Our ultralight flying club gives members short, low flights over its own grass field, and its teaching workshop builds what it flies.
We need a single-seat electric passenger quadcopter that the workshop can build and service with a saw, a lathe, a small mill and a welding set, buying in whatever those cannot do.

1. Five craft a year.
2. It carries one pilot of up to 100 kg. Its empty mass is at most 115 kg, which keeps it in the ultralight class.
3. It hovers for at least 4 minutes fully laden, and bears 1.5 g in manoeuvres.
4. Losing any one motor or battery leaves enough lift to land at once, under control.
5. One failed wire or fuse in the control supply must not stop all the motors. One control within the pilot's reach must.
6. Ready to fly, it fits a bay 3.3 m square and passes under a 1.8 m door. With hand tools it strips down for a trailer 2.1 m wide inside.
7. It touches down level on mown grass at 1.3 m/s, with the rotors still carrying its weight, without damage.
8. If it drifts against a wall with a force of 200 N, the blades must not touch.
9. The pilot boards from either side without a ladder, over a sill no higher than 800 mm.
10. One person changes the batteries between flights, with no single lift over 10 kg.
11. It flies on dry days and is parked under a roof.
12. It takes our 12-inch display (300 x 190 x 22 mm, 0.85 kg, VESA 75 fixing) and a four-point harness with 7/16-20 UNF anchor bolts.
13. Materials, bought parts and outside work cost at most US$60,000 a craft, tooling included.

---

The mass limit gives me the first load. 115 kg and a 100 kg pilot weigh 2,110 N; at 1.5 g, four corners carry 791 N each. I design each corner for 850 N, because craft like this gain mass. This one does: my estimate is 132 kg empty plus 7 kg of wiring. I therefore size the power for 239 kg, or 2,345 N.

**Eight propellers in a 3.3 m bay**

With one propeller at each corner, losing one means cutting back the opposite one as well, and the craft falls. So I need two at each corner. Side by side, four along each flank have 825 mm apiece in the bay, so they are 800 mm across at most. Stacked in pairs on one axis they can be 1,016 mm. Ideal power goes with one over the diameter, so the small ones cost 1.27 times the power. Stacking costs about 1.25 times, and needs four arms instead of eight. I stack them.

The hubs stand 1,730 mm apart across and 1,720 mm along, which leaves the blade tips nearly 60 mm from the pod's flank.

In hover each propeller lifts 2,345 / 8 = 293 N over a 0.81 m² disc. The ideal power is 293^1.5 / √(2 × 1.225 × 0.81) = 3.56 kW. With 1.25 for stacking and 0.72 for the blades, that is 6.2 kW at the shaft. At about 3,600 rpm it takes 16 N m, and the bought outrunner gives 20 N m continuously and 30 at its peak. It drives directly, so there is no reducer to build. Its own two 25 mm bore bearings carry the propeller.

Four packs of 15 Ah feed the motors. Each feeds the upper rotor of one corner and the lower rotor of the corner diagonally opposite. These turn against each other, so a dead pack takes away lift evenly about the middle and leaves no net twist. The six motors left lift 391 N each, which takes 6.2 × (391 / 293)^1.5 = 9.6 kW on average, within their 13 kW peak. Four packs also mean 8 kg a lift, where a single battery would weigh 32 kg.

**Getting the thrust into thin boxes**

An arm to each hub from one point halfway along the pod's side would be over 1,000 mm long. I run a spar across the pod at each pair of hubs instead, so the free length from sleeve to hub is only 465 mm. The bending moment is 850 × 0.465 = 395 N m. A 40 x 2 mm tube has a section modulus of 2,160 mm³, so it sees 183 MPa. In 6061 that leaves a factor of 1.5, so the spars are 7075-T6. Their bolt holes lie on the neutral axis.

A spar that is only bolted would rock in its clearance and wear the holes, so it is bonded into its sleeves and hub sockets. The socket's bond is 50 mm long and takes 162 N m, which is 162,000 / (π × 20² × 50) = 2.6 MPa of shear. The cross bolts locate it while the epoxy cures.

A diagonal strut holds each hub fore and aft. Its root has a spherical bearing, because the arm's flexing would otherwise bend the lugs and the thin rail web behind them.

The frame is welded 6061 box tube. The two main rails are 90 x 30 x 2 mm, high enough to pass a 45 mm sleeve through the web and keep both flanges whole. A 5 mm doubler surrounds each sleeve. I estimate 90 to 95 MPa beside those welds, against about 110 for welded 6061. This is the tightest place in the frame, and I want it load-tested.

**Walls, grass and blades**

The guard is two rolled flat bars on posts, with its outer face 42 mm beyond the blade tips. A closed ring would pass within about 15 mm of the flank, so each bar stops at 268 degrees and the pod covers the rest. Thin tube spokes tie the guard to the two motor plates.

Each landing leg telescopes on a polyurethane spring that rises from 350 to 1,850 N over 60 mm. Four legs absorb 4 × 1,100 × 0.06 = 264 J, which stops 239 kg from 1.49 m/s. Curved feet lying flat spread the load on grass. Each is centred fore and aft on the cross tube that holds it. If its middle lay 147 mm beyond the tube, the foot would see 177 MPa at its weld, and a 38 x 3 mm cross tube, bent and twisted, about 130, against about 110 for welded 6061. The cross tubes are 38 x 4 mm.

**A shell for five craft a year**

The price aim decides the shell. A hand-laid laminate would be thinner and lighter, but seven large panels a craft would take days of work each time. I form the panels from ASA sheet, 1.6 mm at the sides and belly and 2 mm at the ends, over simple moulds. The canopy is formed acrylic. Tubes are sawn, flat pieces are laser-cut outside from a few thicknesses of sheet, and fittings are turned or milled. The power box and other small plastic pieces are printed, since five a year pay for no injection mould.

**Cockpit and wiring**

The seat stands on welded bearers and uprights, and the harness bolts to the frame and to a shelf behind the shoulders. Stick and key are on the right console, height lever and stop button on the left. The display stands on a column ahead.

Two separate 12 V supplies each hold in all four battery contactors through their own fuse and their own poles of the key and the stop button. Either supply alone keeps the craft flying, and the button opens both.

The controllers hang under the floor and the rear deck, each with a fan above vents in the belly. The motor leads run under the arms and enter the pod through grommets. The controllers are potted; dry-day flying lets me leave out other seals.

**Building and servicing it**

The frame is welded first, then come the floors, hoop, seat, power box and consoles. Side panels go on before the spars, which slide through them and are bonded. Each corner is built on the bench and pushed onto its spar. Propellers go on last. The packs lift out through the left doorway, under a hatch with four thumb screws that is also the step. The middle belly panel drops off between the legs to reach the controllers.

**Check against the list**

- Five a year: not shown yet. No piece needs volume tooling, but the workshop's hours for each craft must be added up.
- Pilot 100 kg: met in the sizing. Empty mass 115 kg: missed, at about 139 kg with wiring. The formed shell is part of the price, and a laminate one is the first place to win mass back. The whole shell weighs less than the 24 kg excess, so I must ask: can the club fly the craft in a heavier class, or shall I redesign the frame and drives too?
- Hover: about 158 A from each pack (12.4 kW at 90 % and 87 V) gives 4.6 minutes on 80 % of the charge; to be tested.
- 1.5 g: at the real mass this is 879 N a corner and 189 MPa in the spar, against about 500 for 7075-T6. The sleeve welds then see up to 98 MPa against about 110, and are to be tested.
- Motor or battery lost: the motors have enough power by calculation; to be tested on a tether. With a battery lost, the other three each give 2 × 9,600 / (0.9 × 87) = 245 A, above their 180 A continuous rating and barely under their 250 A fuses. Each motor's 9.6 kW is also above its 7 kW continuous rating, and each controller's 123 A above its 100 A. How long packs, fuses, motors and controllers hold that must first be worked out against the time to land.
- Control supply and stop: met by the two supplies.
- Bay and door: met, at 2,830 wide, about 2,970 long and 1,580 high. Trailer: met, at 1,880 over the hubs, though the motor leads must come off at the controllers.
- Touchdown: met by calculation, to be confirmed by drop tests on grass. The springs can stop 1.49 m/s, and at 1.3 m/s each leg carries about 1,630 N. Spread evenly along the foot, that acts 172 mm outboard of the post's weld and bends the cross tube at 1,630 × 172 / 3,290 = 85 MPa, against about 110. At most two thirds of the bending goes up the post, 190 mm from the load: 1,630 × 190 × 2/3 / 2,370 = 87 MPa. In the foot, about 820 N lies beyond the weld, 173 mm out, and bends the 40 x 1.5 mm tube at 820 × 173 / 1,680 = 84 MPa. Landing on the tips of the feet would bend the posts, so the tilt they can bear must be worked out before release.
- Wall: 42 mm clear at rest; the guard's give under 200 N is to be tested.
- Boarding: the sill is met, below 700 mm. The pilot steps over a diagonal 405 mm up and gets in between the console and the front guard, which is to be tested.
- Battery lift: met, at 8 kg.
- Dry days: met; with no rain in flight or when parked, the open sides and vents need no seals.
- Display and harness: met; the holder has clearance holes for M4 screws on a 75 mm square, and all four harness anchors have 7/16-20 UNF bolts.
- Price: not costed. Materials, bought parts, outside work and tooling must be priced against the US$60,000 before release. Stock tube, flat-cut plates, formed panels and bought drives serve it.

Some weak spots remain. The blades run just above and below the guard's bars, so it fends off walls, not hands or feet, and a pilot can reach a blade through the open side. Rigid mesh, too fine for fingers, must cover the blades wherever the belted pilot can reach them, and everyone else must stay clear until they stop; the mesh's mass and the thrust it costs have to be worked out. The hoop's bar is at 1,255 mm, below the pilot's head, so it gives no real protection if the craft turns over. The hoop must rise above the pilot's helmet and stand close behind it, not half a metre as now, or the head still meets the ground when the craft lies on its hoop and nose. The canopy must rise too; the door leaves 220 mm for this, and the tubes must be sized anew. The bonded spars mean that a side panel comes right off only after two sockets are freed by heat. I expect the motors to rock clear of the blades' rhythm from 3,200 to 3,900 rpm; outside that range the craft should not dwell until tested. Landing on six motors takes 3,600 × √(391 / 293) = 4,160 rpm, so that speed must be tested on the tether before anyone flies.

The model that follows doesn't yet have the mesh or the higher hoop. Both hold up its release, and so does your answer on its mass. The figures above leave out what these two weigh and the thrust the mesh costs, and needing just 9 % more thrust to hover would cut the 4.6 minutes to 4.

design.py (build123d, millimetres) builds the pieces and their assembly, and ends with product, the parts list, where each made piece names the folder of its shop programs. Part 1 of 4:

FILE: design.py
"""Single-seat passenger quadcopter: four coaxial rotor stations round an open-sided pod. x to the craft's left, y aft, z up."""
import collections
import functools
import itertools
import math

from build123d import *


# ---- Rotor stations
HUB_X, HUB_Y, ARM_Z = 865, 860, 385
HUB, HUB_H, HUB_WALL, HUB_R = 150, 56, 3, 10
HUB_ARM_WALL = 6  # the inboard wall, which passes the station's moment to the arm socket
HUB_BOLT = 65  # corner screws, from the middle
HUB_BOSS_W, HUB_BOSS_L, HUB_BORE, HUB_PIN = 44, 36, 34, 53  # seat of the arm socket, and its pin, which is captive between the two motors
HUB_CORNER, HUB_NOTCH, HUB_FILLET, HUB_TAP = 55, 40, 9, 16  # corner bosses and the slot for the diagonal
PLATE_T, PLATE_HOLE, LOBE_R, LOBE_W = 5, 60, 112, 20  # a lobe under each spoke's foot
PLATE_ARM, PLATE_WINDOW, PLATE_FILLET = 38, (38, 68), 5  # windows under the motor leave an arm to each corner screw
MOTOR_D, MOTOR_H, MOTOR_NOSE, CARRIER_R, MOTOR_PCD = 160, 80, 20, 55, 80  # base 4 x M6 on PCD 80; the blades run just above and below the guard's bands
PROP_D, PROP_HUB_D, PROP_HUB_T, PROP_PCD, PROP_PILOT = 1016, 62, 24, 40, 16  # seat 4 x M6 on PCD 40
CLAMP_D, CLAMP_T = 56, 3
BLADE = [(12, 50, 20, 0), (36, 52, 19, 2), (75, 62, 14, 15), (130, 84, 11, 20), (200, 94, 9, 15), (290, 86, 7, 11), (380, 68, 5.5, 8), (455, 48, 4, 7), (492, 32, 3, 6), (PROP_D / 2, 12, 2, 6)]  # radius, chord, thickness, pitch angle
STATION_THRUST = 850
PROP_ANGLES = [89, 136, 85, 44, 86, 139, 90, 45]
GUARD_R, GUARD_GAP, BAND_H, BAND_T, BAND_ARC = 550, 240, 25, 3, 268
POST_D, POST_WALL = 12, 1
POST_ANGLES, SPOKE_ANGLES = (-88, -42, 42, 88), (-133, 0, 133)  # from outboard
SPOKE_D, SPOKE_WALL, SPOKE_BEND, SPOKE_FOOT = 10, 1, 40, 28
SPOKE_IN, SPOKE_OUT, SPOKE_Z = (86, 33), (528, 15), 100  # radius and side offset of a spoke's ends; its outer end stays 35 off the blades
PAD_BOLT, PAD_L, PAD_W, PAD_T, EAR_W = 518, 28, 48, 3, 24

# ---- Arms
ARM_D, ARM_WALL, SPAR_WALL, SPAR_HALF = 40, 1.2, 2, 700
SLEEVE_SEAT, SLEEVE_D, SLEEVE_BORE, SLEEVE_IN, SLEEVE_OUT, COLLAR_D, COLLAR_L = 45, 47, 40.4, 245, 400, 50, 55
SOCKET_DEPTH, SOCKET_BORE, SOCKET_NECK, SOCKET_WAY = 50, 40.4, 38, 28  # every socket leaves 0.2 a side for the tube's tolerance and the glue
CROSS_BOLT = 25  # from the mouth of a sleeve or socket
FILL_HOLE, FILL_DEPTH = 3, 5  # for the spar's epoxy: halfway along each sleeve, in its aft wall, on the neutral axis
ROOT_X, ROOT_Y = 332, 28  # pins of the diagonals at the pod
FORK_GAP, ROOT_GAP, LUG_T, LUG_R, PIN_HOLE = 14.4, 12.4, 5, 15, 8.2
BALL_BORE, BALL_D, BALL_W, RACE_D, RACE_W = 8, 15.9, 12, 19, 9  # spherical plain bearing ISO 12240-1, series K, at each diagonal's root
# Strut ends, measured from the eye: tip, end of the tongue, end of the neck, mouth; then tongue, neck, outside, bore, its depth, lightening hole, pin
ARM_END = dict(tip=-13, flat=24, neck_end=66, mouth=125, tongue=14, neck=30, d=46, bore=40.4, depth=45, way=25, pin=5)
ROOT_END = {**ARM_END, "tip": -15, "tongue": RACE_W, "eye": RACE_D - 0.02, "lead_in": 0.5}  # its eye is reamed N7 for the bearing
HOOP_END = dict(tip=-12, flat=30, neck_end=50, mouth=100, tongue=10, neck=24, d=36, bore=32.4, depth=38, way=19, pin=4)
END_PINS = {5: 45, 4: 35}  # length of a spring pin, by its diameter

# ---- Frame
RAIL_X, RAIL_W, RAIL_H, RAIL_LOW, RAIL_WALL, RAIL_HALF = 265, 30, 90, 350, 2, 960
WEB_HOLE, WEB_HOLE_YS = 40, (-695, -580, -460, -320, -128, 85, 140, 195, 250, 455, 520, 585, 650)  # lightening holes on the rails' neutral axis
MEMBER_H, FRAME_WALL = 70, 1.5  # the deep members; the two at the ends have this wall and the rails' height, so that the arms' moment passes from flange to flange
END_HOLE, END_HOLE_XS = 50, (125, 195)  # lightening holes in the end members
DOUBLER_W, DOUBLER_R, END_CAP_T, WELD_STEP = 62, 24, 2, 1  # a plate on the rail's web round each sleeve, and a cap on each of its ends; both leave a step for the bead
GEAR_Y, STEP_Y, COLUMN_Y, LEG_Y, SEAT_Y = 930, -640, -520, -190, 305  # cross members
SEAT_TUBE, BRACE_TUBE, LIGHT_WALL, SEAT_X = 25, 20, 1.2, 80
RIVET_HOLE, RIVNUT_HOLE, RIVNUT_HEAD = 4.1, 7, 1
BELT_BOLT, BELT_HOLE = 11.1, 11.5  # 7/16-20 UNF, the thread of harness anchors
CRUSH_SLEEVES = {5: (8, RAIL_W), 6: (10, SEAT_TUBE), BELT_BOLT: (16, RAIL_W)}  # outside and length of the sleeves on bolts through box tubes
CAP_T, CAP_DEPTH, CAP_GRIP = 2.5, 10, 0.04  # plugs in the tubes' ends
PANEL_YS, FLOOR_YS, BARRIER_YS, DECK_YS = (-740, -400, 380, 720), (-560, -690, -820), (-480, -240), (390, 600, 820)
SHEET_T, BEND_R, FLOOR_W = 1.2, 2, 556

# ---- Roll hoop
HOOP_D, HOOP_WALL, HOOP_X = 32, 1.2, 264
HOOP_TOP, HOOP_FRONT, HOOP_REAR = (850, 1255), (-30, 468), (905, 468)  # y, z of its pins
BAR_END_L, BAR_END_TAP = 70, 20
CROSS_FOOT_X, CROSS_LEAN, SADDLE_D, SADDLE_T = 205, 4, 20, 2  # the diagonal behind the seat
HOOP_FIXINGS = (480, 700)  # y of the side panels' screws on the posts

# ---- Landing gear
FOOT_D, FOOT_R, FOOT_Y, FOOT_FROM, FOOT_ARC, GEAR_WALL = 40, 595, 590, 3, 68, 1.5  # each foot's middle lies level with its cross tube, so that landing doesn't twist the tube
AXLE_D, AXLE_WALL, COPE_PLAY, COPE_TURN = 38, 4, 0.5, 1  # the hole saw is turned a little further, to follow the foot's curve across the slanting joint
LEG_X, LEG_D, LEG_WALL, LEG_Z, BUSH_COLLAR = 258, 45, 2.5, 155, 30
STUB_D, STUB_WALL, STUB_TOP, STROKE, LEG_BOLT_Z, SLOT_W = 36, 3, 280, 60, 266, 6.4  # the post slides in the leg, with 155 of overlap
BUSH_PLAY, PISTON_D, PISTON_L, PILOT_D, PILOT_L = 0.6, 29.5, 22, 10.2, 8  # a pilot in each end centres the buffer
BUFFER_D, BUFFER_BORE, BUFFER_FREE = 25, 10.5, 225  # 350 N as fitted and 1850 N after the stroke, which is 3.3 g laden

# ---- Seat
PILOT_KG = 100
RECLINE, UPRIGHT_L, BACK_FROM, BRACE_AT, ANCHOR_AT = 10, 980, 260, 755, 780
BEARER_TOP, PAN_FRONT, HEAD_FROM = 586, -195, 530
PAN, BACK, HEAD = (410, 390, 400, 44), (460, 360, 515, 44), (235, 190, 235, 52)  # width at the near and the far edge, length, foam
PAN_BOLTS, BACK_BOLTS, HEAD_BOLTS = (70, 330), (70, 300), (60, 150)  # along each board
BOARD_T, COVER_T, CUSHION_CORNER, CUSHION_EDGE = 8, 1, 40, 22
BOARD_VENT, BOARD_VENT_PITCH = 60, (135, 105)  # they let the foam breathe
FLUTE_FOOT, FLUTE_HEAD, FLUTE_R, FLUTE_DEPTH = (65, 40), (148, 465), 10, 4  # the back's two seams run together toward its foot
BELT_W, BELT_T, BELT_X, SHOULDER_X, BUCKLE_Z = 45, 2, 215, 118, 665
LAP_TUCK, SHOULDER_DROP, SHOULDER_TAIL = 140, 600, 280  # the slack that goes round the pilot: 1450 across the lap, 950 over each shoulder
FITTING_T, FITTING_W, BELT_BAR, PLATE_REACH, TONGUE_REACH, TONGUE_W = 3, 55, 6, 47, 67, 20  # from the bolt and from the buckle's middle to the webbing's bar
ANCHOR_EDGE, ANCHOR_DEPTH = 25, 76

# ---- Controls
COLUMN_TOP, COLUMN_BOLTS, DISPLAY_Z, DISPLAY, VESA, HOLDER_T = 900, (850, 882), 1025, (300, 190, 22), 75, 8
CONSOLE_Z, CONSOLE_T, CONSOLE_Y, CONSOLE_L, CONSOLE_IN, CONSOLE_DROP = 680, 2, -70, 250, 208, 48  # one on each side of the seat, 600 from the pilot's shoulder
CONSOLE_POSTS, CONSOLE_RIVETS, CONSOLE_FIXING = (-180, -75), (660, 642), 595
CONTROL_X, HAND_Y, SWITCH_Y = 242, -128, 15
STICK_AT, KEY_AT, LEVER_AT, STOP_AT = [(side * CONTROL_X, y) for side in (-1, 1) for y in (HAND_Y, SWITCH_Y)]
STICK_HOLE, STICK_SCREWS, LEVER_SLOT, LEVER_SCREWS, SWITCH_HOLE = 46, 52, (14, 40), 56, 22.3
STICK_L, STICK_SWING, LEVER_L, LEVER_SWING, LEVER_PIVOT, CONTROL_DEPTH = 170, 20, 95, 30, 16, 42
SWITCH_DEPTH, SWITCH_POSTS, STOP_TRAVEL, SHROUD_D, SHROUD_H, SHROUD_T = 46, 14, 5, 64, 43, 1.5

# ---- Electrics
PACK, PACK_XS, TRAY_Z, TRAY_W, TRAY_RIVETS = (105, 290, 130), (-180, -60, 60, 180), 290, 490, (-220, -130, -45, 45, 130, 220)
TRAY_WINDOW, TRAY_WINDOW_PITCH = (70, 95), 140  # two under each pack, for its cooling air
STRAP_W, STRAP_T, PLUG, PLUG_IN, PLUG_POLE, CHARGE_SOCKET, CHARGE_AT = 25, 1.2, (50, 60, 22), 25, 14, (36, 18, 16), -55
ESC, ESC_X, ESC_YS, ESC_SCREWS = (150, 64, 18), 125, (728, 798), (130, 50)
ESC_POSTS, ESC_BUS, ESC_FAN_PORT = (-67, -49, 60), 12, (60, 16)  # minus, plus and phases along the controller; its two bus sockets; its fan's
FIN_X, FIN_L, FIN_H, FIN_T, FIN_PITCH, FINS = 5, 84, 20, 1.5, 5, 13
FAN, FAN_T, FAN_PITCH, FAN_FLANGE, FAN_BORE, FAN_HUB = 60, 25, 50, 4, 57, 31
BOX_W, BOX_WALL, BOX_Z, BOX_EAR_X, EAR_T, LID_T = 336, 2, 292, 156, 5, 1.5
CHANNEL_XS, LINE_X, FUSE_Y, CONTACTOR_Y, CHARGER_FUSE_Y = (-120, -40, 40, 120), 20, 75, 190, 260
FUSE, CONTACTOR, SHUNT, FUSE_LEGS = (40, 80, 58), (40, 80, 70), (22, 80, 54), 32
PRECHARGER, CHARGER_FUSE, TAP_XS = (26, 60, 14), (16, 32, 14), (-8, 0, 8)
WIRE_TAP, WIRE_LOW, WIRE_MID, WIRE_HIGH = 302, 317, 329, 341  # levels of the wires in the box
CROSSING_Z, CROSSING_STEP = 245, 10  # the eight wires to the rear controllers cross the craft one over another
DECK_FROM, DECK_TO, DECK_WAYS, FLOOR_WAY = 345, 845, ((-40, 410), (40, 410), (140, 400), (205, 400), (-225, 385)), (0, -565)
FLOOR_TO, FOOTREST_L, FOOTREST_ANGLE = -845, 135, 50
BARRIER_T, BARRIER_NOTCH, COMB_T, COMB_YS, UNDER_TRAY = 3, 35, 8, (-440, -270), {1: 10, -1: 22, 0: 13}  # red, black and signal wires run so far under the tray
COMPUTER_AT, COMPUTER, DAMPERS, DAMPER_H, SHELF_T = (0, 580), (100, 60, 40), (116, 70), 15, 1.5
PCB_AT, PCB, PCB_HOLES, PCB_SPACER, COVER_H, COVER_WALL = (175, 510), (130, 80, 1.6), (120, 70), 8, 18, 1.5
PLUG_REACH, PLUG_PITCH = 15, 12  # from a plug's pads to its mouth at the board's edge
FRONT_PLUGS = ("Coil 1", "Coil 2", "Coil 3", "Coil 4", "Display", "Key B", "Stop B", "Key A", "Stop A")
PCB_PLUGS = {**{name: ((k - 4) * PLUG_PITCH, -24, 0) for k, name in enumerate(FRONT_PLUGS)}, "Battery": (36, 24, 180), "Converter": (12, 24, 180), "Computer A": (-49, 8, 270), "Computer B": (-49, 23, 270)}  # place of the pads, turn
AVIONICS = {"Auxiliary battery": ((195, 640), (110, 66, 60)), "Converter": ((0, 750), (70, 90, 24)), "Telemetry radio": ((-170, 570), (70, 40, 16))}  # place, size
RANGER_AT, RANGER, RECEIVER, UNIT_PITCH, UNIT_TAP = (-195, 440), (56, 30, 22), (70, 70, 18), 40, 8
PHASE_D, POWER_D, SIGNAL_D, TAP_D, DISPLAY_LEAD_X = 13, 9, 4, 3, 4
PHASE_UNDER, PHASE_HOLES, PHASE_Z, TIE_XS = ((0, -34), (15, -30)), (28, 56), 338, (470, 590)

# ---- Pod: y, half width, belly, crown, widest level, squareness above and below, rise of the bonnet
POD = [(-1560, 12, 562, 622, 592, 2.4, 2.2, 0), (-1550, 54, 522, 684, 586, 2.7, 2.5, 2), (-1516, 116, 478, 750, 572, 2.9, 3, 10), (-1416, 220, 410, 876, 560, 3.5, 4.2, 20),
       (-1258, 279, 322, 1034, 576, 4.9, 6.2, 14), (-1080, 298, 262, 1168, 612, 7, 8, 0), (-600, 306, 224, 1390, 680, 10.4, 9, 0), (0, 308, 212, 1558, 728, 12, 9, 0),
       (450, 307, 208, 1582, 768, 12, 9, 0), (1040, 298, 224, 1506, 815, 12, 9, 0), (1255, 281, 262, 1434, 845, 10, 7, 0), (1345, 226, 370, 1312, 845, 7, 5, 0),
       (1378, 118, 600, 1090, 845, 4, 3, 0), (1385, 26, 790, 900, 845, 2.8, 2.5, 0)]
CROWN, BONNET_W = 2.8, 0.66  # roundness of the roof; the bonnet's share of the width
LAP_GAP, PAINT_T, RIM_GAIN = 0.1, 0.05, 0.04  # room for the paint in a lap and under a screw's head; the belly's rims form thicker than its floor
SKIN_T, SHELL_T, LAP_IN = 1.6, 2, -3.5  # sides and belly; cowl and hood; the inner face of all that laps over the sides, from the pod's outline
COWL_Y, HOOD_Y, BELLY_TOP, CANOPY_X, SEAM_GAP = -1110, 1075, 322, 272, 2
CANOPY_T, CANOPY_RAKE = 2.7, 10  # drawn from 4.5 sheet; it is formed lying level, which keeps the draw shallow
CANOPY_GAP, CANOPY_ARCS = 3, (180, 240)  # each end is routed as three arcs, which meet at the first x and run through the second
SIDE_X, SIDE_LOW, END_LAP, PANEL_GAP, POST_GAP = 252, 303, 25, 20, 25
LARGE_WASHER, SMALL_WASHER, WASHER_T = 15, 10, 1
DOOR = [(-565, 690, 25), (-722, 935, 120), (-722, 1040, 60), (-400, 1268, 700), (190, 1432, 1200), (735, 1450, 55), (742, 1275, 160), (430, 1085, 600), (225, 875, 900), (-130, 612, 220)]  # y, z, corner radius
COWL_SCREWS, HOOD_SCREWS = (470, 690, 910), (470, 760, 1050, 1300)
BELLY_SPLIT, BELLY_SCREWS = 890, (-1070, -980, -850, -520, -190, 190, 520, 850, 975, 1045)  # the middle panel comes off between the legs
CANOPY_SCREWS, CANOPY_HOLE = (-1070, -800, -500, -200, 100, 400, 700, 1035), 6.5  # the holes leave the acrylic room to grow
LAP_HOLE, NUT_HOLE, NUT_LIFT, GROMMET_HOLE, ROOT_WINDOW = 5.5, 6.9, 0.2, 20, (96, 30)
VENT_XS, VENT_L, VENT_W, LEG_HOLE, RANGER_HOLE = (-175, -140, -105, 105, 140, 175), 150, 14, 48, 44

# ---- Sizes that follow from those above
RAIL_TOP, RAIL_Z, RAIL_IN, RAIL_OUT = RAIL_LOW + RAIL_H, RAIL_LOW + RAIL_H / 2, RAIL_X - RAIL_W / 2, RAIL_X + RAIL_W / 2
DEEP_LOW, DEEP_Z = RAIL_TOP - MEMBER_H, RAIL_TOP - MEMBER_H / 2
LUG_H = HOOP_FRONT[1] - RAIL_TOP
MOTOR_Z, HUB_PIN_L = HUB_H / 2 + PLATE_T, END_PINS[ARM_END["pin"]]
POST_R, POST_L = GUARD_R - BAND_T - POST_D / 2, GUARD_GAP + BAND_H
SOCKET_L = HUB_X - HUB / 2 + HUB_BOSS_L - 1 - (SPAR_HALF - SOCKET_DEPTH)
DIAGONAL_L = math.hypot(HUB_X - HUB_BOLT - ROOT_X, HUB_Y - HUB_BOLT - ROOT_Y)
BAR_HALF = HOOP_X - 1.5 * HOOP_END["tongue"]
AXLE_ANGLE = math.degrees(math.asin((GEAR_Y - FOOT_Y) / FOOT_R))
AXLE_HALF = FOOT_R * math.cos(math.radians(AXLE_ANGLE))
PACK_Y = (COLUMN_Y + LEG_Y) / 2
BOX_FROM, BOX_TO, BOX_FLOOR = RAIL_W / 2 + 3, SEAT_Y - RAIL_W / 2 - 3, BOX_Z + BOX_WALL
SIDE_OUT = LAP_IN - LAP_GAP  # the side panels lie under cowl, hood, belly and canopy, whose inner faces are one surface
COVER_OUT = LAP_IN + SHELL_T
HOOP_FEET = [(HOOP_X, HOOP_FRONT), (HOOP_X - HOOP_END["tongue"], HOOP_REAR)]
DECK_Z, CONSOLE_OUT, CONSOLE_POST_TOP = RAIL_TOP + SHEET_T, RAIL_X + SEAT_TUBE / 2, CONSOLE_Z - CONSOLE_T - CAP_T
COMPUTER_Z, PCB_Z = DECK_Z + DAMPER_H + SHELF_T, DECK_Z + PCB_SPACER + PCB[2]
X, Y, Z = Vector(1, 0, 0), Vector(0, 1, 0), Vector(0, 0, 1)
UP = Vector(0, math.sin(math.radians(RECLINE)), math.cos(math.radians(RECLINE)))  # along the seat's uprights
FACING = X.cross(UP)
UPRIGHT_FOOT = Vector(0, SEAT_Y, RAIL_TOP)
BACK_PLANE = Plane(UPRIGHT_FOOT + UP * BACK_FROM + FACING * SEAT_TUBE / 2, X, FACING)
ANCHOR_PLANE = Plane(UPRIGHT_FOOT + UP * ANCHOR_AT - FACING * SEAT_TUBE / 2, X, UP)
BRACE_FOOT, BRACE_HEAD = Vector(0, GEAR_Y, RAIL_TOP), UPRIGHT_FOOT + UP * BRACE_AT - FACING * SEAT_TUBE / 2
BEARER_Z, BEARER_FRONT = BEARER_TOP - SEAT_TUBE / 2, LEG_Y - SEAT_TUBE / 2
BEARER_L = SEAT_Y - SEAT_TUBE / 2 / UP.Z + (BEARER_Z - RAIL_TOP) * UP.Y / UP.Z - BEARER_FRONT
LOW = (Align.CENTER, Align.CENTER, Align.MIN)
HIGH = (Align.CENTER, Align.CENTER, Align.MAX)
BOTH = (1, -1)
SIDES, ENDS, LEVELS = {1: "left", -1: "right"}, {-1: "front", 1: "rear"}, {1: "upper", -1: "lower"}


# ---------------------------------------------------------------- Shared features
def at(origin, z_dir=Z, x_dir=None):
    """The place at origin whose z looks along z_dir."""
    return Location(Plane(Vector(origin), x_dir=x_dir, z_dir=Vector(z_dir)))


def grid(width, length, x=0, y=0):
    return [(x + a * width / 2, y + b * length / 2) for a in BOTH for b in BOTH]


def unit_screws(x=0, y=0):
    return [(x + side * UNIT_PITCH / 2, y) for side in BOTH]


def bolt_circle(d):
    return grid(d / math.sqrt(2), d / math.sqrt(2))


def polar(radius, angle, centre=(0, 0)):
    return centre[0] + radius * math.cos(math.radians(angle)), centre[1] + radius * math.sin(math.radians(angle))


def bar(start, end, width):
    """A round-ended bar in a sketch."""
    return SlotCenterPoint((Vector(start) + Vector(end)) / 2, end, width, mode=Mode.PRIVATE)


def block(x0, x1, y0, y1, z0, z1):
    return Solid.make_box(x1 - x0, y1 - y0, z1 - z0, Plane((x0, y0, z0)))


def drills(holes):
    """What a list of holes (mouth, direction, diameter, depth) takes away."""
    return [Solid.make_cylinder(d / 2, depth + 1, Plane(Vector(mouth) - Vector(way), z_dir=way)) for mouth, way, d, depth in holes]


def turned(profile, holes=()):
    """A profile of (radius, z) turned about z, with its cross holes."""
    with BuildPart() as piece:
        with BuildSketch(Plane.XZ):
            Polygon(*profile, align=None)
        revolve(axis=Axis.Z)
        if holes:
            add(drills(holes), mode=Mode.SUBTRACT)
    return piece.part


def sawn(w, wall, length, h=None, mitres=(0, 0), holes=()):
    """A length of round tube, or of box tube w by h, along z from 0."""
    with BuildPart() as tube:
        with BuildSketch(Plane.XY.offset(-w)):
            if h:
                Rectangle(w, h)
                Rectangle(w - 2 * wall, h - 2 * wall, mode=Mode.SUBTRACT)
            else:
                Circle(w / 2)
                Circle(w / 2 - wall, mode=Mode.SUBTRACT)
        extrude(amount=length + 2 * w)
        for z, mitre, keep in zip((0, length), mitres, (Keep.TOP, Keep.BOTTOM)):
            split(bisect_by=Plane((0, 0, z), z_dir=(-math.tan(math.radians(mitre)), 0, 1)), keep=keep)
        if holes:
            add(drills(holes), mode=Mode.SUBTRACT)
    return tube.part


def rounded_outline(corners):
    """A closed outline through (u, v, radius) corners."""
    with BuildSketch() as outline:
        Polygon(*[c[:2] for c in corners], align=None)
        for u, v, radius in corners:
            fillet(outline.vertices().sort_by_distance((u, v, 0))[0], radius)
    return outline.sketch


def plate(outline, thickness, holes=()):
    """A flat piece; holes are those that are drilled after cutting."""
    with BuildPart() as flat:
        extrude(outline, amount=thickness, dir=Z)
        if holes:
            add(drills(holes), mode=Mode.SUBTRACT)
    return flat.part


def panel(width, length, radius, holes, centre=(0, 0)):
    """A rounded rectangle with holes, given as (diameter, [places])."""
    with BuildSketch() as outline:
        with Locations(centre):
            RectangleRounded(width, length, radius)
        for d, places in holes:
            with Locations(*places):
                Circle(d / 2, mode=Mode.SUBTRACT)
    return outline.sketch


# ---------------------------------------------------------------- Pod
def even_rows(rows, count):
    """Rows at even steps, on curves that pass through the given ones and never overshoot them."""
    steps = [math.hypot(b[0] - a[0], max(abs(v - u) for u, v in zip(a[1:4], b[1:4]))) for a, b in zip(rows, rows[1:])]
    rates = [[(v - u) / h for u, v in zip(a, b)] for a, b, h in zip(rows, rows[1:], steps)]
    slopes = [rates[0], *([2 * p * q / (p + q) if p * q > 0 else 0 for p, q in zip(a, b)] for a, b in zip(rates, rates[1:])), rates[-1]]
    out = []
    for i in range(count):
        s, k = i * sum(steps) / (count - 1), 0
        while k < len(steps) - 1 and s > steps[k]:
            s, k = s - steps[k], k + 1
        t, h = s / steps[k], steps[k]
        out.append([(1 + 2 * t) * (1 - t) ** 2 * a + t * (1 - t) ** 2 * h * p + t * t * (3 - 2 * t) * b + t * t * (t - 1) * h * q for a, b, p, q in zip(rows[k], rows[k + 1], slopes[k], slopes[k + 1])])
    return out


def pod_section(y, half, belly, crown, mid, above, below, bonnet, count=72):
    """Points round the pod at y, from the keel: flat flanks, a crowned roof and the raised bonnet."""
    points = []
    for k in range(count):
        c, s = math.sin(2 * math.pi * k / count), -math.cos(2 * math.pi * k / count)
        a, b, high = (CROWN, above, crown - mid) if s > 0 else (below, below, mid - belly)
        r = 1
        for _ in range(8):
            p, q = abs(r * c) ** a, abs(r * s) ** b
            r *= (p + q) ** (-(p + q) / (a * p + b * q))
        rise = bonnet / (1 + math.exp(20 * (abs(r * c) - BONNET_W))) if s > 0 else 0
        points.append(Vector(half * r * c, y, mid + high * r * s + rise))
    return points


@functools.cache
def pod(offset):
    """The pod as one solid, its surface moved outward by offset."""
    rings, wires = [pod_section(*row) for row in even_rows(POD, 56)], []
    for i, ring in enumerate(rings):
        if 0 < i < len(rings) - 1:
            ring = [p + (rings[i + 1][k] - rings[i - 1][k]).cross(ring[(k + 1) % len(ring)] - ring[k - 1]).normalized() * offset for k, p in enumerate(ring)]
        else:
            ring = [p + Y * (offset if i else -offset) for p in ring]
        wires.append(Wire([Edge.make_spline(ring, periodic=True, parameters=list(range(len(ring) + 1)))]))
    return Solid.make_loft(wires)


@functools.cache
def skin_point(offset, start, way):
    """Where a line from start, inside the pod, leaves it, and the outward normal there."""
    return max(pod(offset).find_intersection_points(Axis(start, way)), key=lambda hit: hit[0].dot(Vector(way)))


def flank(y, z, side=1):
    """A point of the side panel's outer face, and its normal."""
    return [Vector(side * v.X, v.Y, v.Z) for v in skin_point(SIDE_OUT, (0, y, z), (1, 0, 0))]


COWL_SEAM = [(COWL_Y - END_LAP / 2, z) for z in COWL_SCREWS]
HOOD_SEAM = [(HOOD_Y + END_LAP / 2, z) for z in HOOD_SCREWS]
BELLY_SEAM = [(y, (BELLY_TOP + SIDE_LOW) / 2) for y in BELLY_SCREWS]
RAIL_SPOTS = [(y, ARM_Z) for y in PANEL_YS]
HOOP_SPOTS = [(y, HOOP_FRONT[1] + (y - HOOP_FRONT[0]) * (HOOP_TOP[1] - HOOP_FRONT[1]) / (HOOP_TOP[0] - HOOP_FRONT[0])) for y in HOOP_FIXINGS]
POST_SPOTS = [(y, CONSOLE_FIXING) for y in CONSOLE_POSTS]
PANEL_SCREWS = RAIL_SPOTS + HOOP_SPOTS + POST_SPOTS
GROMMETS = [(end * (HUB_Y - offset), PHASE_Z) for end in (-1, 1) for offset in PHASE_HOLES]


def canopy_seam():
    """The screws along the middle of the canopy's lap."""
    return [(y, skin_point(SIDE_OUT, ((SIDE_X + CANOPY_X) / 2, y, 900), (0, 0, 1))[0].Z) for y in CANOPY_SCREWS]


def flank_holes(spots, sides=BOTH, d=LAP_HOLE):
    """Holes square to the flank, through both layers of a lap."""
    return [(p + n * 3, -n, d, 10) for side in sides for p, n in (flank(y, z, side) for y, z in spots)]


def skin(zone, outer, inner, cuts=()):
    """What lies in the zone between two surfaces of the pod."""
    with BuildPart() as shell:
        add(pod(outer))
        add(zone, mode=Mode.INTERSECT)
        add(pod(inner), mode=Mode.SUBTRACT)
        if cuts:
            add(list(cuts), mode=Mode.SUBTRACT)
    return shell.part


@functools.cache
def make_nose_cowl():
    return skin(block(-400, 400, -1700, COWL_Y, 0, 1700), COVER_OUT, LAP_IN, drills(flank_holes(COWL_SEAM)))


@functools.cache
def make_rear_hood():
    return skin(block(-400, 400, HOOD_Y, 1500, 0, 1700), COVER_OUT, LAP_IN, drills(flank_holes(HOOD_SEAM)))


def canopy_holes():
    return [(mouth.rotate(Axis.X, -CANOPY_RAKE), way.rotate(Axis.X, -CANOPY_RAKE), d, depth) for mouth, way, d, depth in flank_holes(canopy_seam(), d=CANOPY_HOLE)]


def canopy_ends():
    """Points along the front and the rear edge, clockwise, as the canopy lies level."""
    half = (*CANOPY_ARCS, CANOPY_X)
    xs = (*[-x for x in half[::-1]], 0, *half)
    return [[skin_point(LAP_IN, (way * x, y, 900), (0, 0, 1))[0].rotate(Axis.X, -CANOPY_RAKE) for x in xs] for way, y in ((-1, COWL_Y + CANOPY_GAP), (1, HOOD_Y - CANOPY_GAP))]


def make_canopy():
    """A fixed screen that ties the two pillars together; the pilot boards through the open sides."""
    front, rear = [[(p.X, p.Y) for p in end] for end in canopy_ends()]
    with BuildSketch() as outline:
        with BuildLine():
            for end, other in ((front, rear), (rear, front)):
                for k in (0, 2, 4):
                    ThreePointArc(*end[k:k + 3])
                Line(end[-1], other[0])
        make_face()
    screen = skin(Rot(CANOPY_RAKE, 0, 0) * Pos(0, 0, 1100) * plate(outline.sketch, 600), LAP_IN + CANOPY_T, LAP_IN)
    with BuildPart() as canopy:
        add(screen, rotation=(-CANOPY_RAKE, 0, 0))
        add(drills(canopy_holes()), mode=Mode.SUBTRACT)
    return canopy.part


BELLY_SPANS = {"front": (COWL_Y, -BELLY_SPLIT), "middle": (-BELLY_SPLIT, BELLY_SPLIT), "rear": (BELLY_SPLIT, HOOD_Y)}


def belly_openings(part):
    """Vents under the controllers and the range sensor's window, or two legs' holes, seen from above."""
    with BuildSketch() as openings:
        if part == "middle":
            with Locations(*[(x, end * sum(ESC_YS) / 2) for x in VENT_XS for end in BOTH]):
                SlotOverall(VENT_L, VENT_W, rotation=90)
            with Locations(RANGER_AT):
                Circle(RANGER_HOLE / 2)
        else:
            with Locations(*[(side * LEG_X, math.copysign(GEAR_Y, BELLY_SPANS[part][0])) for side in BOTH]):
                Circle(LEG_HOLE / 2)
    return openings.sketch


def belly_holes(part):
    start, end = BELLY_SPANS[part]
    return flank_holes([(y, z) for y, z in BELLY_SEAM if start < y < end])


def belly(part):
    start, end = BELLY_SPANS[part]
    cuts = plate(belly_openings(part), BELLY_TOP).solids() + drills(belly_holes(part))
    return skin(block(-400, 400, start + SEAM_GAP / 2, end - SEAM_GAP / 2, 0, BELLY_TOP), LAP_IN + SKIN_T, LAP_IN, cuts)


def make_front_belly_panel():
    return belly("front")


def make_belly_panel():
    return belly("middle")


def make_rear_belly_panel():
    return belly("rear")


def side_openings():
    """The doorway and the arms' holes, in y and z."""
    with BuildSketch() as openings:
        add(rounded_outline(DOOR))
        with Locations(*[(end * HUB_Y, ARM_Z) for end in BOTH]):
            Circle(COLLAR_D / 2 + 1)
        with Locations((0, ARM_Z)):
            RectangleRounded(*ROOT_WINDOW, 6)
    return openings.sketch


def side_holes(side):
    return flank_holes(COWL_SEAM + HOOD_SEAM + BELLY_SEAM + canopy_seam(), [side], NUT_HOLE) + flank_holes(GROMMETS, [side], GROMMET_HOLE) + [(flank(y, z, side)[0] + X * 3 * side, X * -side, LAP_HOLE, 10) for y, z in PANEL_SCREWS]


@functools.cache
def make_left_side_panel():
    cuts = (Plane.YZ * plate(side_openings(), 400)).solids() + drills(side_holes(1))
    return skin(block(SIDE_X, 400, COWL_Y - END_LAP, HOOD_Y + END_LAP, SIDE_LOW, 1700), SIDE_OUT, SIDE_OUT - SKIN_T, cuts)


def make_right_side_panel():
    with BuildPart() as side:
        add(make_left_side_panel())
        mirror(about=Plane.YZ, mode=Mode.REPLACE)
    return side.part


# ---------------------------------------------------------------- Frame: box tubes run along z, with x upward, forward or, on the console posts, outward
def across(z, d, h, x=0):
    """A hole through both walls that lie h apart along y."""
    return (x, h / 2, z), -Y, d, h


def upright_hole(z, d, w, through=False):
    """A hole in the wall at x = w / 2, or through both."""
    return (w / 2, 0, z), X * -math.copysign(1, w), d, abs(w) if through else 3


def sleeved(hole, bolt):
    """A bolt's hole through both walls, opened in the far one for its sleeve."""
    mouth, way, _, depth = hole
    return hole, (Vector(mouth) + way * depth, -way, CRUSH_SLEEVES[bolt][0] + 0.2, 3)


def vent(z, w):
    return upright_hole(z, 3, -w)


MAIN_RAIL = dict(w=RAIL_H, h=RAIL_W, wall=RAIL_WALL, length=2 * RAIL_HALF, holes=[
    *[across(RAIL_HALF + end * HUB_Y, SLEEVE_SEAT + 0.2, RAIL_W, ARM_Z - RAIL_Z) for end in BOTH],
    *[across(RAIL_HALF + y, RIVNUT_HOLE, RAIL_W, ARM_Z - RAIL_Z) for y in PANEL_YS],
    *[across(RAIL_HALF + y, WEB_HOLE, RAIL_W) for y in WEB_HOLE_YS],
    *[upright_hole(RAIL_HALF + y, RIVET_HOLE, RAIL_H) for y in FLOOR_YS + DECK_YS],
    *[upright_hole(RAIL_HALF + y, RIVNUT_HOLE, RAIL_H) for y in BARRIER_YS]])
END_MEMBER = dict(w=RAIL_H, h=RAIL_W, wall=FRAME_WALL, length=2 * RAIL_IN, holes=[across(RAIL_IN + side * x, END_HOLE, RAIL_W) for side in BOTH for x in END_HOLE_XS])
FLOOR_MEMBER = dict(w=RAIL_W, h=RAIL_W, wall=LIGHT_WALL, length=2 * RAIL_IN, holes=[vent(RAIL_IN, RAIL_W)])
TRAY_MEMBER = dict(w=RAIL_W, h=RAIL_W, wall=RAIL_WALL, length=2 * RAIL_IN, holes=[upright_hole(RAIL_IN + x, RIVET_HOLE, -RAIL_W) for x in TRAY_RIVETS])
DEEP_MEMBER = dict(w=MEMBER_H, h=RAIL_W, wall=FRAME_WALL, length=2 * RAIL_IN, holes=[
    hole for side in BOTH for hole in (upright_hole(RAIL_IN + side * BOX_EAR_X, RIVNUT_HOLE, -MEMBER_H), *sleeved(across(RAIL_IN + side * BELT_X, BELT_HOLE, RAIL_W), BELT_BOLT))])
SEAT_LEG = dict(w=SEAT_TUBE, h=SEAT_TUBE, wall=LIGHT_WALL, length=BEARER_TOP - SEAT_TUBE - RAIL_TOP, holes=[vent(70, SEAT_TUBE)])
SEAT_BEARER = dict(w=SEAT_TUBE, h=SEAT_TUBE, wall=LIGHT_WALL, length=BEARER_L, mitres=(0, RECLINE), holes=[
    hole for y in PAN_BOLTS for hole in sleeved(upright_hole(PAN_FRONT + y - BEARER_FRONT, 6.6, SEAT_TUBE, True), 6)])
CONSOLE_POST = dict(w=SEAT_TUBE, h=SEAT_TUBE, wall=LIGHT_WALL, length=CONSOLE_POST_TOP - RAIL_TOP, holes=[
    upright_hole(CONSOLE_FIXING - RAIL_TOP, RIVNUT_HOLE, SEAT_TUBE), *[upright_hole(z - RAIL_TOP, RIVET_HOLE, SEAT_TUBE) for z in CONSOLE_RIVETS]])
BACK_SCREWS = [*BACK_BOLTS, *[HEAD_FROM + s for s in HEAD_BOLTS]]
SEAT_UPRIGHT = dict(w=SEAT_TUBE, h=SEAT_TUBE, wall=LIGHT_WALL, length=UPRIGHT_L, mitres=(-RECLINE, 0), holes=[
    hole for s in BACK_SCREWS for hole in sleeved(upright_hole(BACK_FROM + s, 6.6, SEAT_TUBE, True), 6)])
BRACE_LEAN = (BRACE_HEAD - BRACE_FOOT).get_angle(Z)
SEAT_BRACE = dict(w=BRACE_TUBE, h=BRACE_TUBE, wall=LIGHT_WALL, length=(BRACE_HEAD - BRACE_FOOT).length, mitres=(-BRACE_LEAN, 90 - BRACE_LEAN - RECLINE), holes=[vent(100, BRACE_TUBE)])
COLUMN = dict(w=RAIL_W, h=RAIL_W, wall=RAIL_WALL, length=COLUMN_TOP - RAIL_TOP, holes=[
    hole for z in COLUMN_BOLTS for hole in sleeved(upright_hole(z - RAIL_TOP, 5.5, RAIL_W, True), 5)])


def make_main_rail():
    return sawn(**MAIN_RAIL)


def make_end_member():
    return sawn(**END_MEMBER)


def make_floor_member():
    return sawn(**FLOOR_MEMBER)


def make_console_post():
    return sawn(**CONSOLE_POST)


def make_tray_member():
    return sawn(**TRAY_MEMBER)


def make_deep_member():
    return sawn(**DEEP_MEMBER)


def make_seat_leg():
    return sawn(**SEAT_LEG)


def make_seat_bearer():
    return sawn(**SEAT_BEARER)


def make_seat_upright():
    return sawn(**SEAT_UPRIGHT)


def make_seat_brace():
    return sawn(**SEAT_BRACE)


def make_display_column():
    return sawn(**COLUMN)


def root_lug_flat():
    with BuildSketch() as lug:
        reach, half = ROOT_X - RAIL_OUT + LUG_R + 1, ROOT_Y + LUG_R + 1
        add(rounded_outline([(0, -half, 1), (reach, -half, LUG_R), (reach, half, LUG_R), (0, half, 1)]))
        with Locations(*[(ROOT_X - RAIL_OUT, end * ROOT_Y) for end in BOTH]):
            Circle(PIN_HOLE / 2 + 0.1, mode=Mode.SUBTRACT)
    return lug.sketch


def make_root_lug():
    return plate(root_lug_flat(), LUG_T)


def hoop_lug_flat():
    """Its origin is the pin."""
    with BuildSketch() as lug:
        add(rounded_outline([(-LUG_H, -LUG_H, 1), (LUG_H, -LUG_H, 1), (10, LUG_R - 1, 10), (-10, LUG_R - 1, 10)]))
        Circle(PIN_HOLE / 2 + 0.1, mode=Mode.SUBTRACT)
    return lug.sketch


def make_hoop_lug():
    return plate(hoop_lug_flat(), LUG_T)


SHOULDER_BOLTS, RECEIVER_AT = [(side * SHOULDER_X, ANCHOR_EDGE) for side in BOTH], (0, ANCHOR_DEPTH / 2)


def belt_anchor_flat():
    """A shelf behind the uprights at the pilot's shoulders, where the braces meet them; y runs aft."""
    tip = SHOULDER_X + ANCHOR_EDGE
    half = [(tip, 0, 12), (tip, 2 * ANCHOR_EDGE, 12), (SEAT_X - 20, 2 * ANCHOR_EDGE, 20), (RECEIVER[0] / 2, ANCHOR_DEPTH, 8)]
    with BuildSketch() as flat:
        add(rounded_outline(half + [(-u, v, r) for u, v, r in half[::-1]]))
        for d, places in ((BELT_HOLE, SHOULDER_BOLTS), (5, unit_screws(*RECEIVER_AT))):
            with Locations(*places):
                Circle(d / 2, mode=Mode.SUBTRACT)
    return flat.sketch


def make_belt_anchor():
    return plate(belt_anchor_flat(), LUG_T)


def sleeve_doubler_flat():
    """It spans the rail's outer web from flange to flange. Its origin is the sleeve's axis; y runs upward."""
    return panel(DOUBLER_W, RAIL_H - 2 * WELD_STEP, DOUBLER_R, [(SLEEVE_SEAT + 0.4, [(0, 0)])], centre=(0, RAIL_Z - ARM_Z))


def make_sleeve_doubler():
    return plate(sleeve_doubler_flat(), LUG_T)


def rail_cap_flat():
    """Welded all round, it keeps the rail's section square under the arm's twist."""
    return panel(RAIL_H - 2 * WELD_STEP, RAIL_W - 2 * WELD_STEP, 1, [])


def make_rail_cap():
    return plate(rail_cap_flat(), END_CAP_T)


SLEEVE_L, SLEEVE_SHOULDER = SLEEVE_OUT - SLEEVE_IN, RAIL_OUT + LUG_T - SLEEVE_IN
SLEEVE_HOLES = [across(SLEEVE_L - CROSS_BOLT, 6.2, COLLAR_D), ((0, SLEEVE_D / 2, SLEEVE_L / 2), -Y, FILL_HOLE, FILL_DEPTH)]
SLEEVE_OUTSIDE = [(SLEEVE_SEAT / 2 - 0.5, 0), (SLEEVE_SEAT / 2, 0.5), (SLEEVE_SEAT / 2, SLEEVE_SHOULDER), (SLEEVE_D / 2, SLEEVE_SHOULDER), (SLEEVE_D / 2, SLEEVE_L - COLLAR_L - 2),
                  (COLLAR_D / 2, SLEEVE_L - COLLAR_L), (COLLAR_D / 2, SLEEVE_L - 1), (COLLAR_D / 2 - 1, SLEEVE_L)]


def make_arm_sleeve():
    """Its shoulder stops on the doubler; it is welded to that and to the rail's inner web. The bores of a pair are reamed in line, and their bolt and fill holes drilled, after welding."""
    bore = SLEEVE_BORE / 2
    return turned([(bore + 1, 0), *SLEEVE_OUTSIDE, (bore + 1, SLEEVE_L), (bore, SLEEVE_L - 1), (bore, 1)], SLEEVE_HOLES)


LEG = dict(w=LEG_D, wall=LEG_WALL, length=RAIL_LOW - LEG_Z, holes=[upright_hole(LEG_BOLT_Z - LEG_Z, 6.2, LEG_D, True)])


def make_leg():
    return sawn(**LEG)


# ---------------------------------------------------------------- Struts: black tubes, bonded and pinned into bright ends
def pin_station(end):
    return end["mouth"] - end["depth"] / 2


def strut_end_profile(tip, neck_end, mouth, neck, d, bore, depth, way, flat, tap=0, **_):
    """The turned blank. A lightening hole runs on from the socket into the neck."""
    floor, cone = mouth - depth, (d - neck) / 2
    inside = [(way / 2, floor), (way / 2, flat + 12), (0, flat + 12 - way / 2 * math.tan(math.radians(20))), (0, tip)] if not tap else [(tap / 2, floor), (tap / 2, tip)]
    return [(neck / 2 - 2, tip), (neck / 2, tip + 2), (neck / 2, neck_end), (d / 2, neck_end + cone), (d / 2, mouth - 1), (d / 2 - 1, mouth), (bore / 2 + 0.5, mouth), (bore / 2, mouth - 0.5), (bore / 2, floor), *inside]


def strut_end_holes(end):
    return [across(pin_station(end), end["pin"], end["d"])] + ([] if end.get("tap") else [across(0, end.get("eye", PIN_HOLE), end["tongue"])])


def strut_end(end):
    with BuildPart() as fitting:
        add(turned(strut_end_profile(**end), strut_end_holes(end)))
        with Locations(*[(0, side * (end["tongue"] / 2 + 10), end["flat"]) for side in BOTH]):
            Box(60, 20, 60, align=HIGH, mode=Mode.SUBTRACT)
    return fitting.part


def strut_tube(span, end, d, wall, nuts=()):
    """nuts: how far from the first eye its rivet nuts sit."""
    inset = end["mouth"] - end["depth"]
    length = span - 2 * inset
    pins = [across(z, end["pin"], d) for z in (end["depth"] / 2, length - end["depth"] / 2)]
    return dict(w=d, wall=wall, length=length, holes=pins + [((0, d / 2, along - inset), -Y, RIVNUT_HOLE, 3) for along in nuts])


BAR_END = {**HOOP_END, "tip": 0, "neck_end": BAR_END_TAP, "mouth": BAR_END_L, "tap": 8, "pin": PIN_HOLE}  # bonded and bolted
CROSS_FLATS = Vector(0, *polar(1, CROSS_LEAN))
CROSS_HEAD = Vector(pin_station(BAR_END) - BAR_HALF, *HOOP_TOP) + CROSS_FLATS * ((BAR_END["d"] + HOOP_END["tongue"]) / 2 + SADDLE_T)
CROSS_RISE = CROSS_HEAD.Z - RAIL_TOP - LUG_H * CROSS_FLATS.Y - (HOOP_END["tongue"] / 2 + LUG_T) * CROSS_FLATS.Z
CROSS_FOOT = Vector(CROSS_FOOT_X, CROSS_HEAD.Y + CROSS_RISE * CROSS_FLATS.Z / CROSS_FLATS.Y, CROSS_HEAD.Z - CROSS_RISE)
DIAGONAL = strut_tube(DIAGONAL_L, ARM_END, ARM_D, ARM_WALL)
HOOP_POST = strut_tube(math.dist(HOOP_TOP, HOOP_FRONT), HOOP_END, HOOP_D, HOOP_WALL, [math.dist(spot, HOOP_FRONT) for spot in HOOP_SPOTS])
HOOP_STAY = strut_tube(math.dist(HOOP_TOP, HOOP_REAR), HOOP_END, HOOP_D, HOOP_WALL)
HOOP_DIAGONAL = strut_tube((CROSS_HEAD - CROSS_FOOT).length, HOOP_END, HOOP_D, HOOP_WALL)
HOOP_BAR = strut_tube(2 * BAR_HALF, BAR_END, HOOP_D, HOOP_WALL)
SPAR_BOLTS = (SLEEVE_OUT - CROSS_BOLT, SPAR_HALF - SOCKET_DEPTH + CROSS_BOLT)
SPAR = dict(w=ARM_D, wall=SPAR_WALL, length=2 * SPAR_HALF, holes=[across(SPAR_HALF + side * x, 6.2, ARM_D) for side in BOTH for x in SPAR_BOLTS])


def make_diagonal_end():
    return strut_end(ARM_END)


def make_diagonal_root_end():
    """Its bearing lets the diagonal tilt as the arm flexes, so that the lugs don't bend the rail's web. The race is pressed in flush, with retaining compound."""
    with BuildPart() as fitting:
        add(strut_end(ROOT_END))
        chamfer(fitting.faces().filter_by(Axis.Y).sort_by(Axis.Y)[-1].inner_wires()[0].edges(), ROOT_END["lead_in"])
    return fitting.part


def make_root_race():
    with BuildPart() as race:
        Cylinder(RACE_D / 2, RACE_W)
        chamfer(race.edges().filter_by(GeomType.CIRCLE), 0.5)
        Sphere(BALL_D / 2 + 0.02, mode=Mode.SUBTRACT)
    return race.part


def make_root_ball():
    """The root bolt draws both lugs onto its faces."""
    with BuildPart() as ball:
        Sphere(BALL_D / 2)
        Cylinder(BALL_D, BALL_W, mode=Mode.INTERSECT)
        Cylinder(BALL_BORE / 2 + 0.02, BALL_W, mode=Mode.SUBTRACT)
    return ball.part


def make_hoop_end():
    return strut_end(HOOP_END)


def make_bar_end():
    return turned(strut_end_profile(**BAR_END), strut_end_holes(BAR_END))


def make_diagonal_arm():
    return sawn(**DIAGONAL)


def make_hoop_post():
    return sawn(**HOOP_POST)


def make_hoop_stay():
    return sawn(**HOOP_STAY)


def make_hoop_diagonal():
    return sawn(**HOOP_DIAGONAL)


def make_saddle_washer():
    """Its flat face is z = 0; the bar lies along x under it."""
    with BuildPart() as saddle:
        Cylinder(SADDLE_D / 2, SADDLE_T + 3, align=HIGH)
        Cylinder(PIN_HOLE / 2, SADDLE_T + 3, align=HIGH, mode=Mode.SUBTRACT)
        with Locations((0, 0, -SADDLE_T - BAR_END["d"] / 2)):
            Cylinder(BAR_END["d"] / 2, 2 * SADDLE_D, rotation=(0, 90, 0), mode=Mode.SUBTRACT)
    return saddle.part


def make_hoop_bar():
    return sawn(**HOOP_BAR)

def make_spar():
    """It is bonded into two sleeves and two sockets. These four lands are masked from the paint; they and the bores are abraded and primed for the epoxy."""
    return sawn(**SPAR)


# ---------------------------------------------------------------- Rotor station: x outboard, y toward the craft's middle
SOCKET_SHOULDER = SOCKET_L - HUB_BOSS_L + 1
SPIGOT_D = HUB_BORE - 0.06
SOCKET_HOLES = [across(CROSS_BOLT, 6.2, COLLAR_D), upright_hole(SOCKET_SHOULDER + HUB / 2 - HUB_PIN, ARM_END["pin"], SPIGOT_D, True)]
SOCKET_OUTSIDE = [(COLLAR_D / 2 - 1, 0), (COLLAR_D / 2, 1), (COLLAR_D / 2, COLLAR_L), (SOCKET_NECK / 2, COLLAR_L + 6), (SOCKET_NECK / 2, SOCKET_SHOULDER), (SPIGOT_D / 2, SOCKET_SHOULDER), (SPIGOT_D / 2, SOCKET_L - 1), (SPIGOT_D / 2 - 1, SOCKET_L)]


def make_arm_socket():
    bore, way = SOCKET_BORE / 2, SOCKET_WAY / 2
    return turned([*SOCKET_OUTSIDE, (way, SOCKET_L), (way, SOCKET_DEPTH), (bore, SOCKET_DEPTH), (bore, 1), (bore + 1, 0)], SOCKET_HOLES)


DIAGONAL_CORNER = (-HUB_BOLT, HUB_BOLT)
TAPPED_CORNERS = [c for c in grid(2 * HUB_BOLT, 2 * HUB_BOLT) if c != DIAGONAL_CORNER]


def hub_pocket(boss=True):
    """Round the socket's boss, or above and below it."""
    a, c, b, w, inboard = HUB / 2 - HUB_WALL, HUB_CORNER, HUB_BOSS_L - HUB / 2, HUB_BOSS_W / 2, HUB_ARM_WALL - HUB / 2
    half = [(a, c, HUB_FILLET), (c, c, 5), (c, a, HUB_FILLET), (-c, a, HUB_FILLET), (-c, c, 5), (inboard, c, HUB_FILLET)]
    if boss:
        half += [(inboard, w, HUB_FILLET), (b, w, 5)]
    return rounded_outline(half + [(u, -v, r) for u, v, r in half[::-1]])


def hub_fork():
    """The slot for the diagonal's tongue, in y and z."""
    with BuildSketch() as slot:
        with Locations((HUB_NOTCH + HUB / 4, 0)):
            RectangleRounded(HUB / 2, FORK_GAP, 6.5)
    return slot.sketch


def make_hub():
    with BuildPart() as hub:
        with BuildSketch():
            RectangleRounded(HUB, HUB, HUB_R)
            add(hub_pocket(), mode=Mode.SUBTRACT)
            with Locations(DIAGONAL_CORNER):
                Circle(PIN_HOLE / 2, mode=Mode.SUBTRACT)
            with Locations(*TAPPED_CORNERS):
                Circle(2.5, mode=Mode.SUBTRACT)
            with Locations((-HUB_PIN, 0)):
                Circle(ARM_END["pin"] / 2, mode=Mode.SUBTRACT)
        extrude(amount=HUB_H / 2, both=True)
        for up in BOTH:
            extrude(Pos(0, 0, up * HUB_BOSS_W / 2) * hub_pocket(boss=False), amount=HUB_H / 2, dir=Z * up, mode=Mode.SUBTRACT)
        add(drills([((x, y, up * HUB_H / 2), Z * -up, 6, HUB_TAP) for x, y in TAPPED_CORNERS for up in BOTH] + [((-HUB / 2, 0, 0), X, HUB_BORE, HUB_BOSS_L + 1)]), mode=Mode.SUBTRACT)
        add(Solid.make_cone(HUB_BORE / 2 + 0.5, HUB_BORE / 2, 0.5, Plane((-HUB / 2, 0, 0), z_dir=X)), mode=Mode.SUBTRACT)
        extrude(Plane.YZ.offset(-HUB_NOTCH) * hub_fork(), amount=HUB / 2, dir=-X, mode=Mode.SUBTRACT)
    return hub.part


def motor_plate_flat():
    """Thick and open, so that the motor rocks on it faster than the blades pass in a hover. The spokes are TIG welded to the lobes, with the arc on the lobe."""
    edge = [(x, x - PLATE_ARM / math.sqrt(2), PLATE_FILLET) for x in PLATE_WINDOW]
    window = rounded_outline([(x, -y, r) for x, y, r in edge] + edge[::-1])
    with BuildSketch() as flat:
        RectangleRounded(HUB, HUB, HUB_R)
        with Locations(*[Rot(0, 0, angle) * Pos(LOBE_R / 2, side * SPOKE_IN[1]) for angle in SPOKE_ANGLES for side in BOTH]):
            Rectangle(LOBE_R, LOBE_W)
        fillet(flat.vertices(Select.LAST), PLATE_FILLET)
        Circle(PLATE_HOLE / 2, mode=Mode.SUBTRACT)
        with PolarLocations(0, 4):
            add(window, mode=Mode.SUBTRACT)
        with Locations(*bolt_circle(MOTOR_PCD), *TAPPED_CORNERS):
            Circle(3.3, mode=Mode.SUBTRACT)
        with Locations(DIAGONAL_CORNER):
            Circle(4.3, mode=Mode.SUBTRACT)
    return flat.sketch


def make_motor_plate():
    return plate(motor_plate_flat(), PLATE_T)


SPOKE_RUN, SPOKE_RISE = math.dist(SPOKE_IN, SPOKE_OUT), SPOKE_Z - SPOKE_D / 2 - MOTOR_Z
PAD_TOP = SPOKE_Z - SPOKE_D / 2


def make_spoke():
    """Both ends lie flat, one on the motor plate and one on the pad."""
    with BuildPart() as spoke:
        with BuildLine(Plane.XZ):
            FilletPolyline((0, 0), (SPOKE_FOOT, 0), (SPOKE_RUN - SPOKE_FOOT, SPOKE_RISE), (SPOKE_RUN, SPOKE_RISE), radius=SPOKE_BEND)
        with BuildSketch(Plane.YZ):
            Circle(SPOKE_D / 2)
            Circle(SPOKE_D / 2 - SPOKE_WALL, mode=Mode.SUBTRACT)
        sweep()
    return spoke.part


def spoke_pad_flat():
    return panel(PAD_L, PAD_W, 4, [(6.6, [(0, 0)])])


def make_spoke_pad():
    return plate(spoke_pad_flat(), PAD_T)


def post_ear_flat():
    """Its origin is the pad's bolt; its notch lies round the post."""
    reach = POST_R - PAD_BOLT
    with BuildSketch() as flat:
        add(rounded_outline([(-10, -EAR_W / 2, 8), (reach, -EAR_W / 2, 2), (reach, EAR_W / 2, 2), (-10, EAR_W / 2, 8)]))
        Circle(3.3, mode=Mode.SUBTRACT)
        with Locations((reach, 0)):
            Circle(POST_D / 2 + 0.05, mode=Mode.SUBTRACT)
    return flat.sketch


def make_post_ear():
    return plate(post_ear_flat(), LUG_T)


def make_guard_band():
    with BuildPart() as band:
        with BuildSketch(Plane.XZ):
            with Locations((GUARD_R - BAND_T / 2, 0)):
                Rectangle(BAND_T, BAND_H)
        revolve(axis=Axis.Z, revolution_arc=BAND_ARC)
    return band.part


GUARD_POST = dict(w=POST_D, wall=POST_WALL, length=POST_L)


def make_guard_post():
    return sawn(**GUARD_POST)


def propeller_clamp_flat():
    with BuildSketch() as flat:
        Circle(CLAMP_D / 2)
        Circle(PROP_PILOT / 2, mode=Mode.SUBTRACT)
        with Locations(*bolt_circle(PROP_PCD)):
            Circle(3.3, mode=Mode.SUBTRACT)
    return flat.sketch


def make_propeller_clamp():
    return plate(propeller_clamp_flat(), CLAMP_T)


@functools.cache
def make_ccw_propeller():
    """Seen from above it turns to the left: the leading edge of the blade along +x is at +y, and raised."""
    foil = [(0.5, 0), (0.42, 0.33), (0.15, 0.54), (-0.2, 0.4), (-0.5, 0), (-0.2, -0.24), (0.15, -0.42), (0.42, -0.3)]
    sections = []
    for radius, chord, thickness, pitch in BLADE:
        place = Pos(radius, 0, 0) * Rot(pitch, 0, 0)
        sections.append(place * Wire([Edge.make_spline([Vector(0, u * chord, v * thickness) for u, v in foil], periodic=True, parameters=list(range(len(foil) + 1)))]))
    with BuildPart() as propeller:
        Cylinder(PROP_HUB_D / 2, PROP_HUB_T)
        with PolarLocations(0, 2):
            add(Solid.make_loft(sections))
        Cylinder(PROP_PILOT / 2, 40, mode=Mode.SUBTRACT)
        with Locations(*bolt_circle(PROP_PCD)):
            Cylinder(3.1, 40, mode=Mode.SUBTRACT)
    return propeller.part


def make_cw_propeller():
    with BuildPart() as propeller:
        add(make_ccw_propeller())
        mirror(about=Plane.XZ, mode=Mode.REPLACE)
    return propeller.part


# The outrunner, bought as a unit: 36 teeth, 42 magnets in a steel flux ring, two 6005 bearings
BEARING, BEARING_ZS, TEETH, POLES = (25, 47, 12), (4, 54), 36, 42
YOKE_R, YOKE_T, TOOTH_R, TOOTH_W, AIR_GAP, STACK = 58, 2.5, 73, 4.7, 0.5, (32, 60)
CAN_T, RING_T = 1, 3
RING_R = MOTOR_D / 2 - CAN_T
SEAT_Z = MOTOR_H + MOTOR_NOSE


def make_motor_carrier():
    """A foot with four vents, the bearings' tube, and a web out to the stator's seat."""
    seat, (low, high), web = BEARING[1] / 2, BEARING_ZS, sum(STACK) / 2
    rim = [(28, web - 1), (YOKE_R - 1.5, web - 1), (YOKE_R - 1.5, STACK[0]), (YOKE_R, STACK[0]), (YOKE_R, STACK[1]), (YOKE_R - 1.5, STACK[1]), (YOKE_R - 1.5, web + 1), (28, web + 1)]
    with BuildPart() as carrier:
        add(turned([(seat, 0), (CARRIER_R, 0), (CARRIER_R, 13), (28, 13), *rim, (28, high + BEARING[2]), (seat, high + BEARING[2]), (seat, high), (22, high), (22, low + BEARING[2]), (seat, low + BEARING[2])],
                   [((x, y, 0), Z, 6, 11) for x, y in bolt_circle(MOTOR_PCD)]))
        with BuildSketch():
            with PolarLocations(0, 4):
                SlotArc(Edge.make_circle(MOTOR_PCD / 2, start_angle=-18, end_angle=18), 21)
        extrude(amount=STACK[1], mode=Mode.SUBTRACT)
    return carrier.part


@functools.cache
def make_motor_core():
    with BuildPart() as core:
        with BuildSketch(Plane.XY.offset(STACK[0])):
            Circle(YOKE_R + YOKE_T)
            with PolarLocations((YOKE_R + TOOTH_R) / 2, TEETH):
                Rectangle(TOOTH_R - YOKE_R - 0.1, TOOTH_W)
            Circle(YOKE_R, mode=Mode.SUBTRACT)
        extrude(amount=STACK[1] - STACK[0])
    return core.part


def make_motor_winding():
    """A coil on each tooth, and the ring of their links below."""
    start = YOKE_R + YOKE_T + 1
    with BuildPart() as winding:
        with BuildSketch(Plane.XY.offset(STACK[0] - 4)):
            with PolarLocations(start + 5.5, TEETH):
                Rectangle(9, 8.1)
        extrude(amount=STACK[1] - STACK[0] + 8)
        with BuildSketch(Plane.XY.offset(STACK[0] - 4)):
            Circle(start + 2)
            Circle(start, mode=Mode.SUBTRACT)
        extrude(amount=3)
        add(make_motor_core(), mode=Mode.SUBTRACT)
    return winding.part


def make_motor_bearing():
    bore, outside, width = BEARING[0] / 2 + 0.02, BEARING[1] / 2, BEARING[2]
    return turned([(bore, 0), (16, 0), (16, 1), (20, 1), (20, 0), (outside, 0), (outside, width), (20, width), (20, width - 1), (16, width - 1), (16, width), (bore, width)])


def make_motor_magnets():
    with BuildPart() as magnets:
        with BuildSketch(Plane.XY.offset(STACK[0])):
            Circle(RING_R - RING_T)
            Circle(TOOTH_R + AIR_GAP, mode=Mode.SUBTRACT)
            with PolarLocations(TOOTH_R + AIR_GAP, POLES):
                Rectangle(4, 1.6, mode=Mode.SUBTRACT)
        extrude(amount=STACK[1] - STACK[0])
    return magnets.part
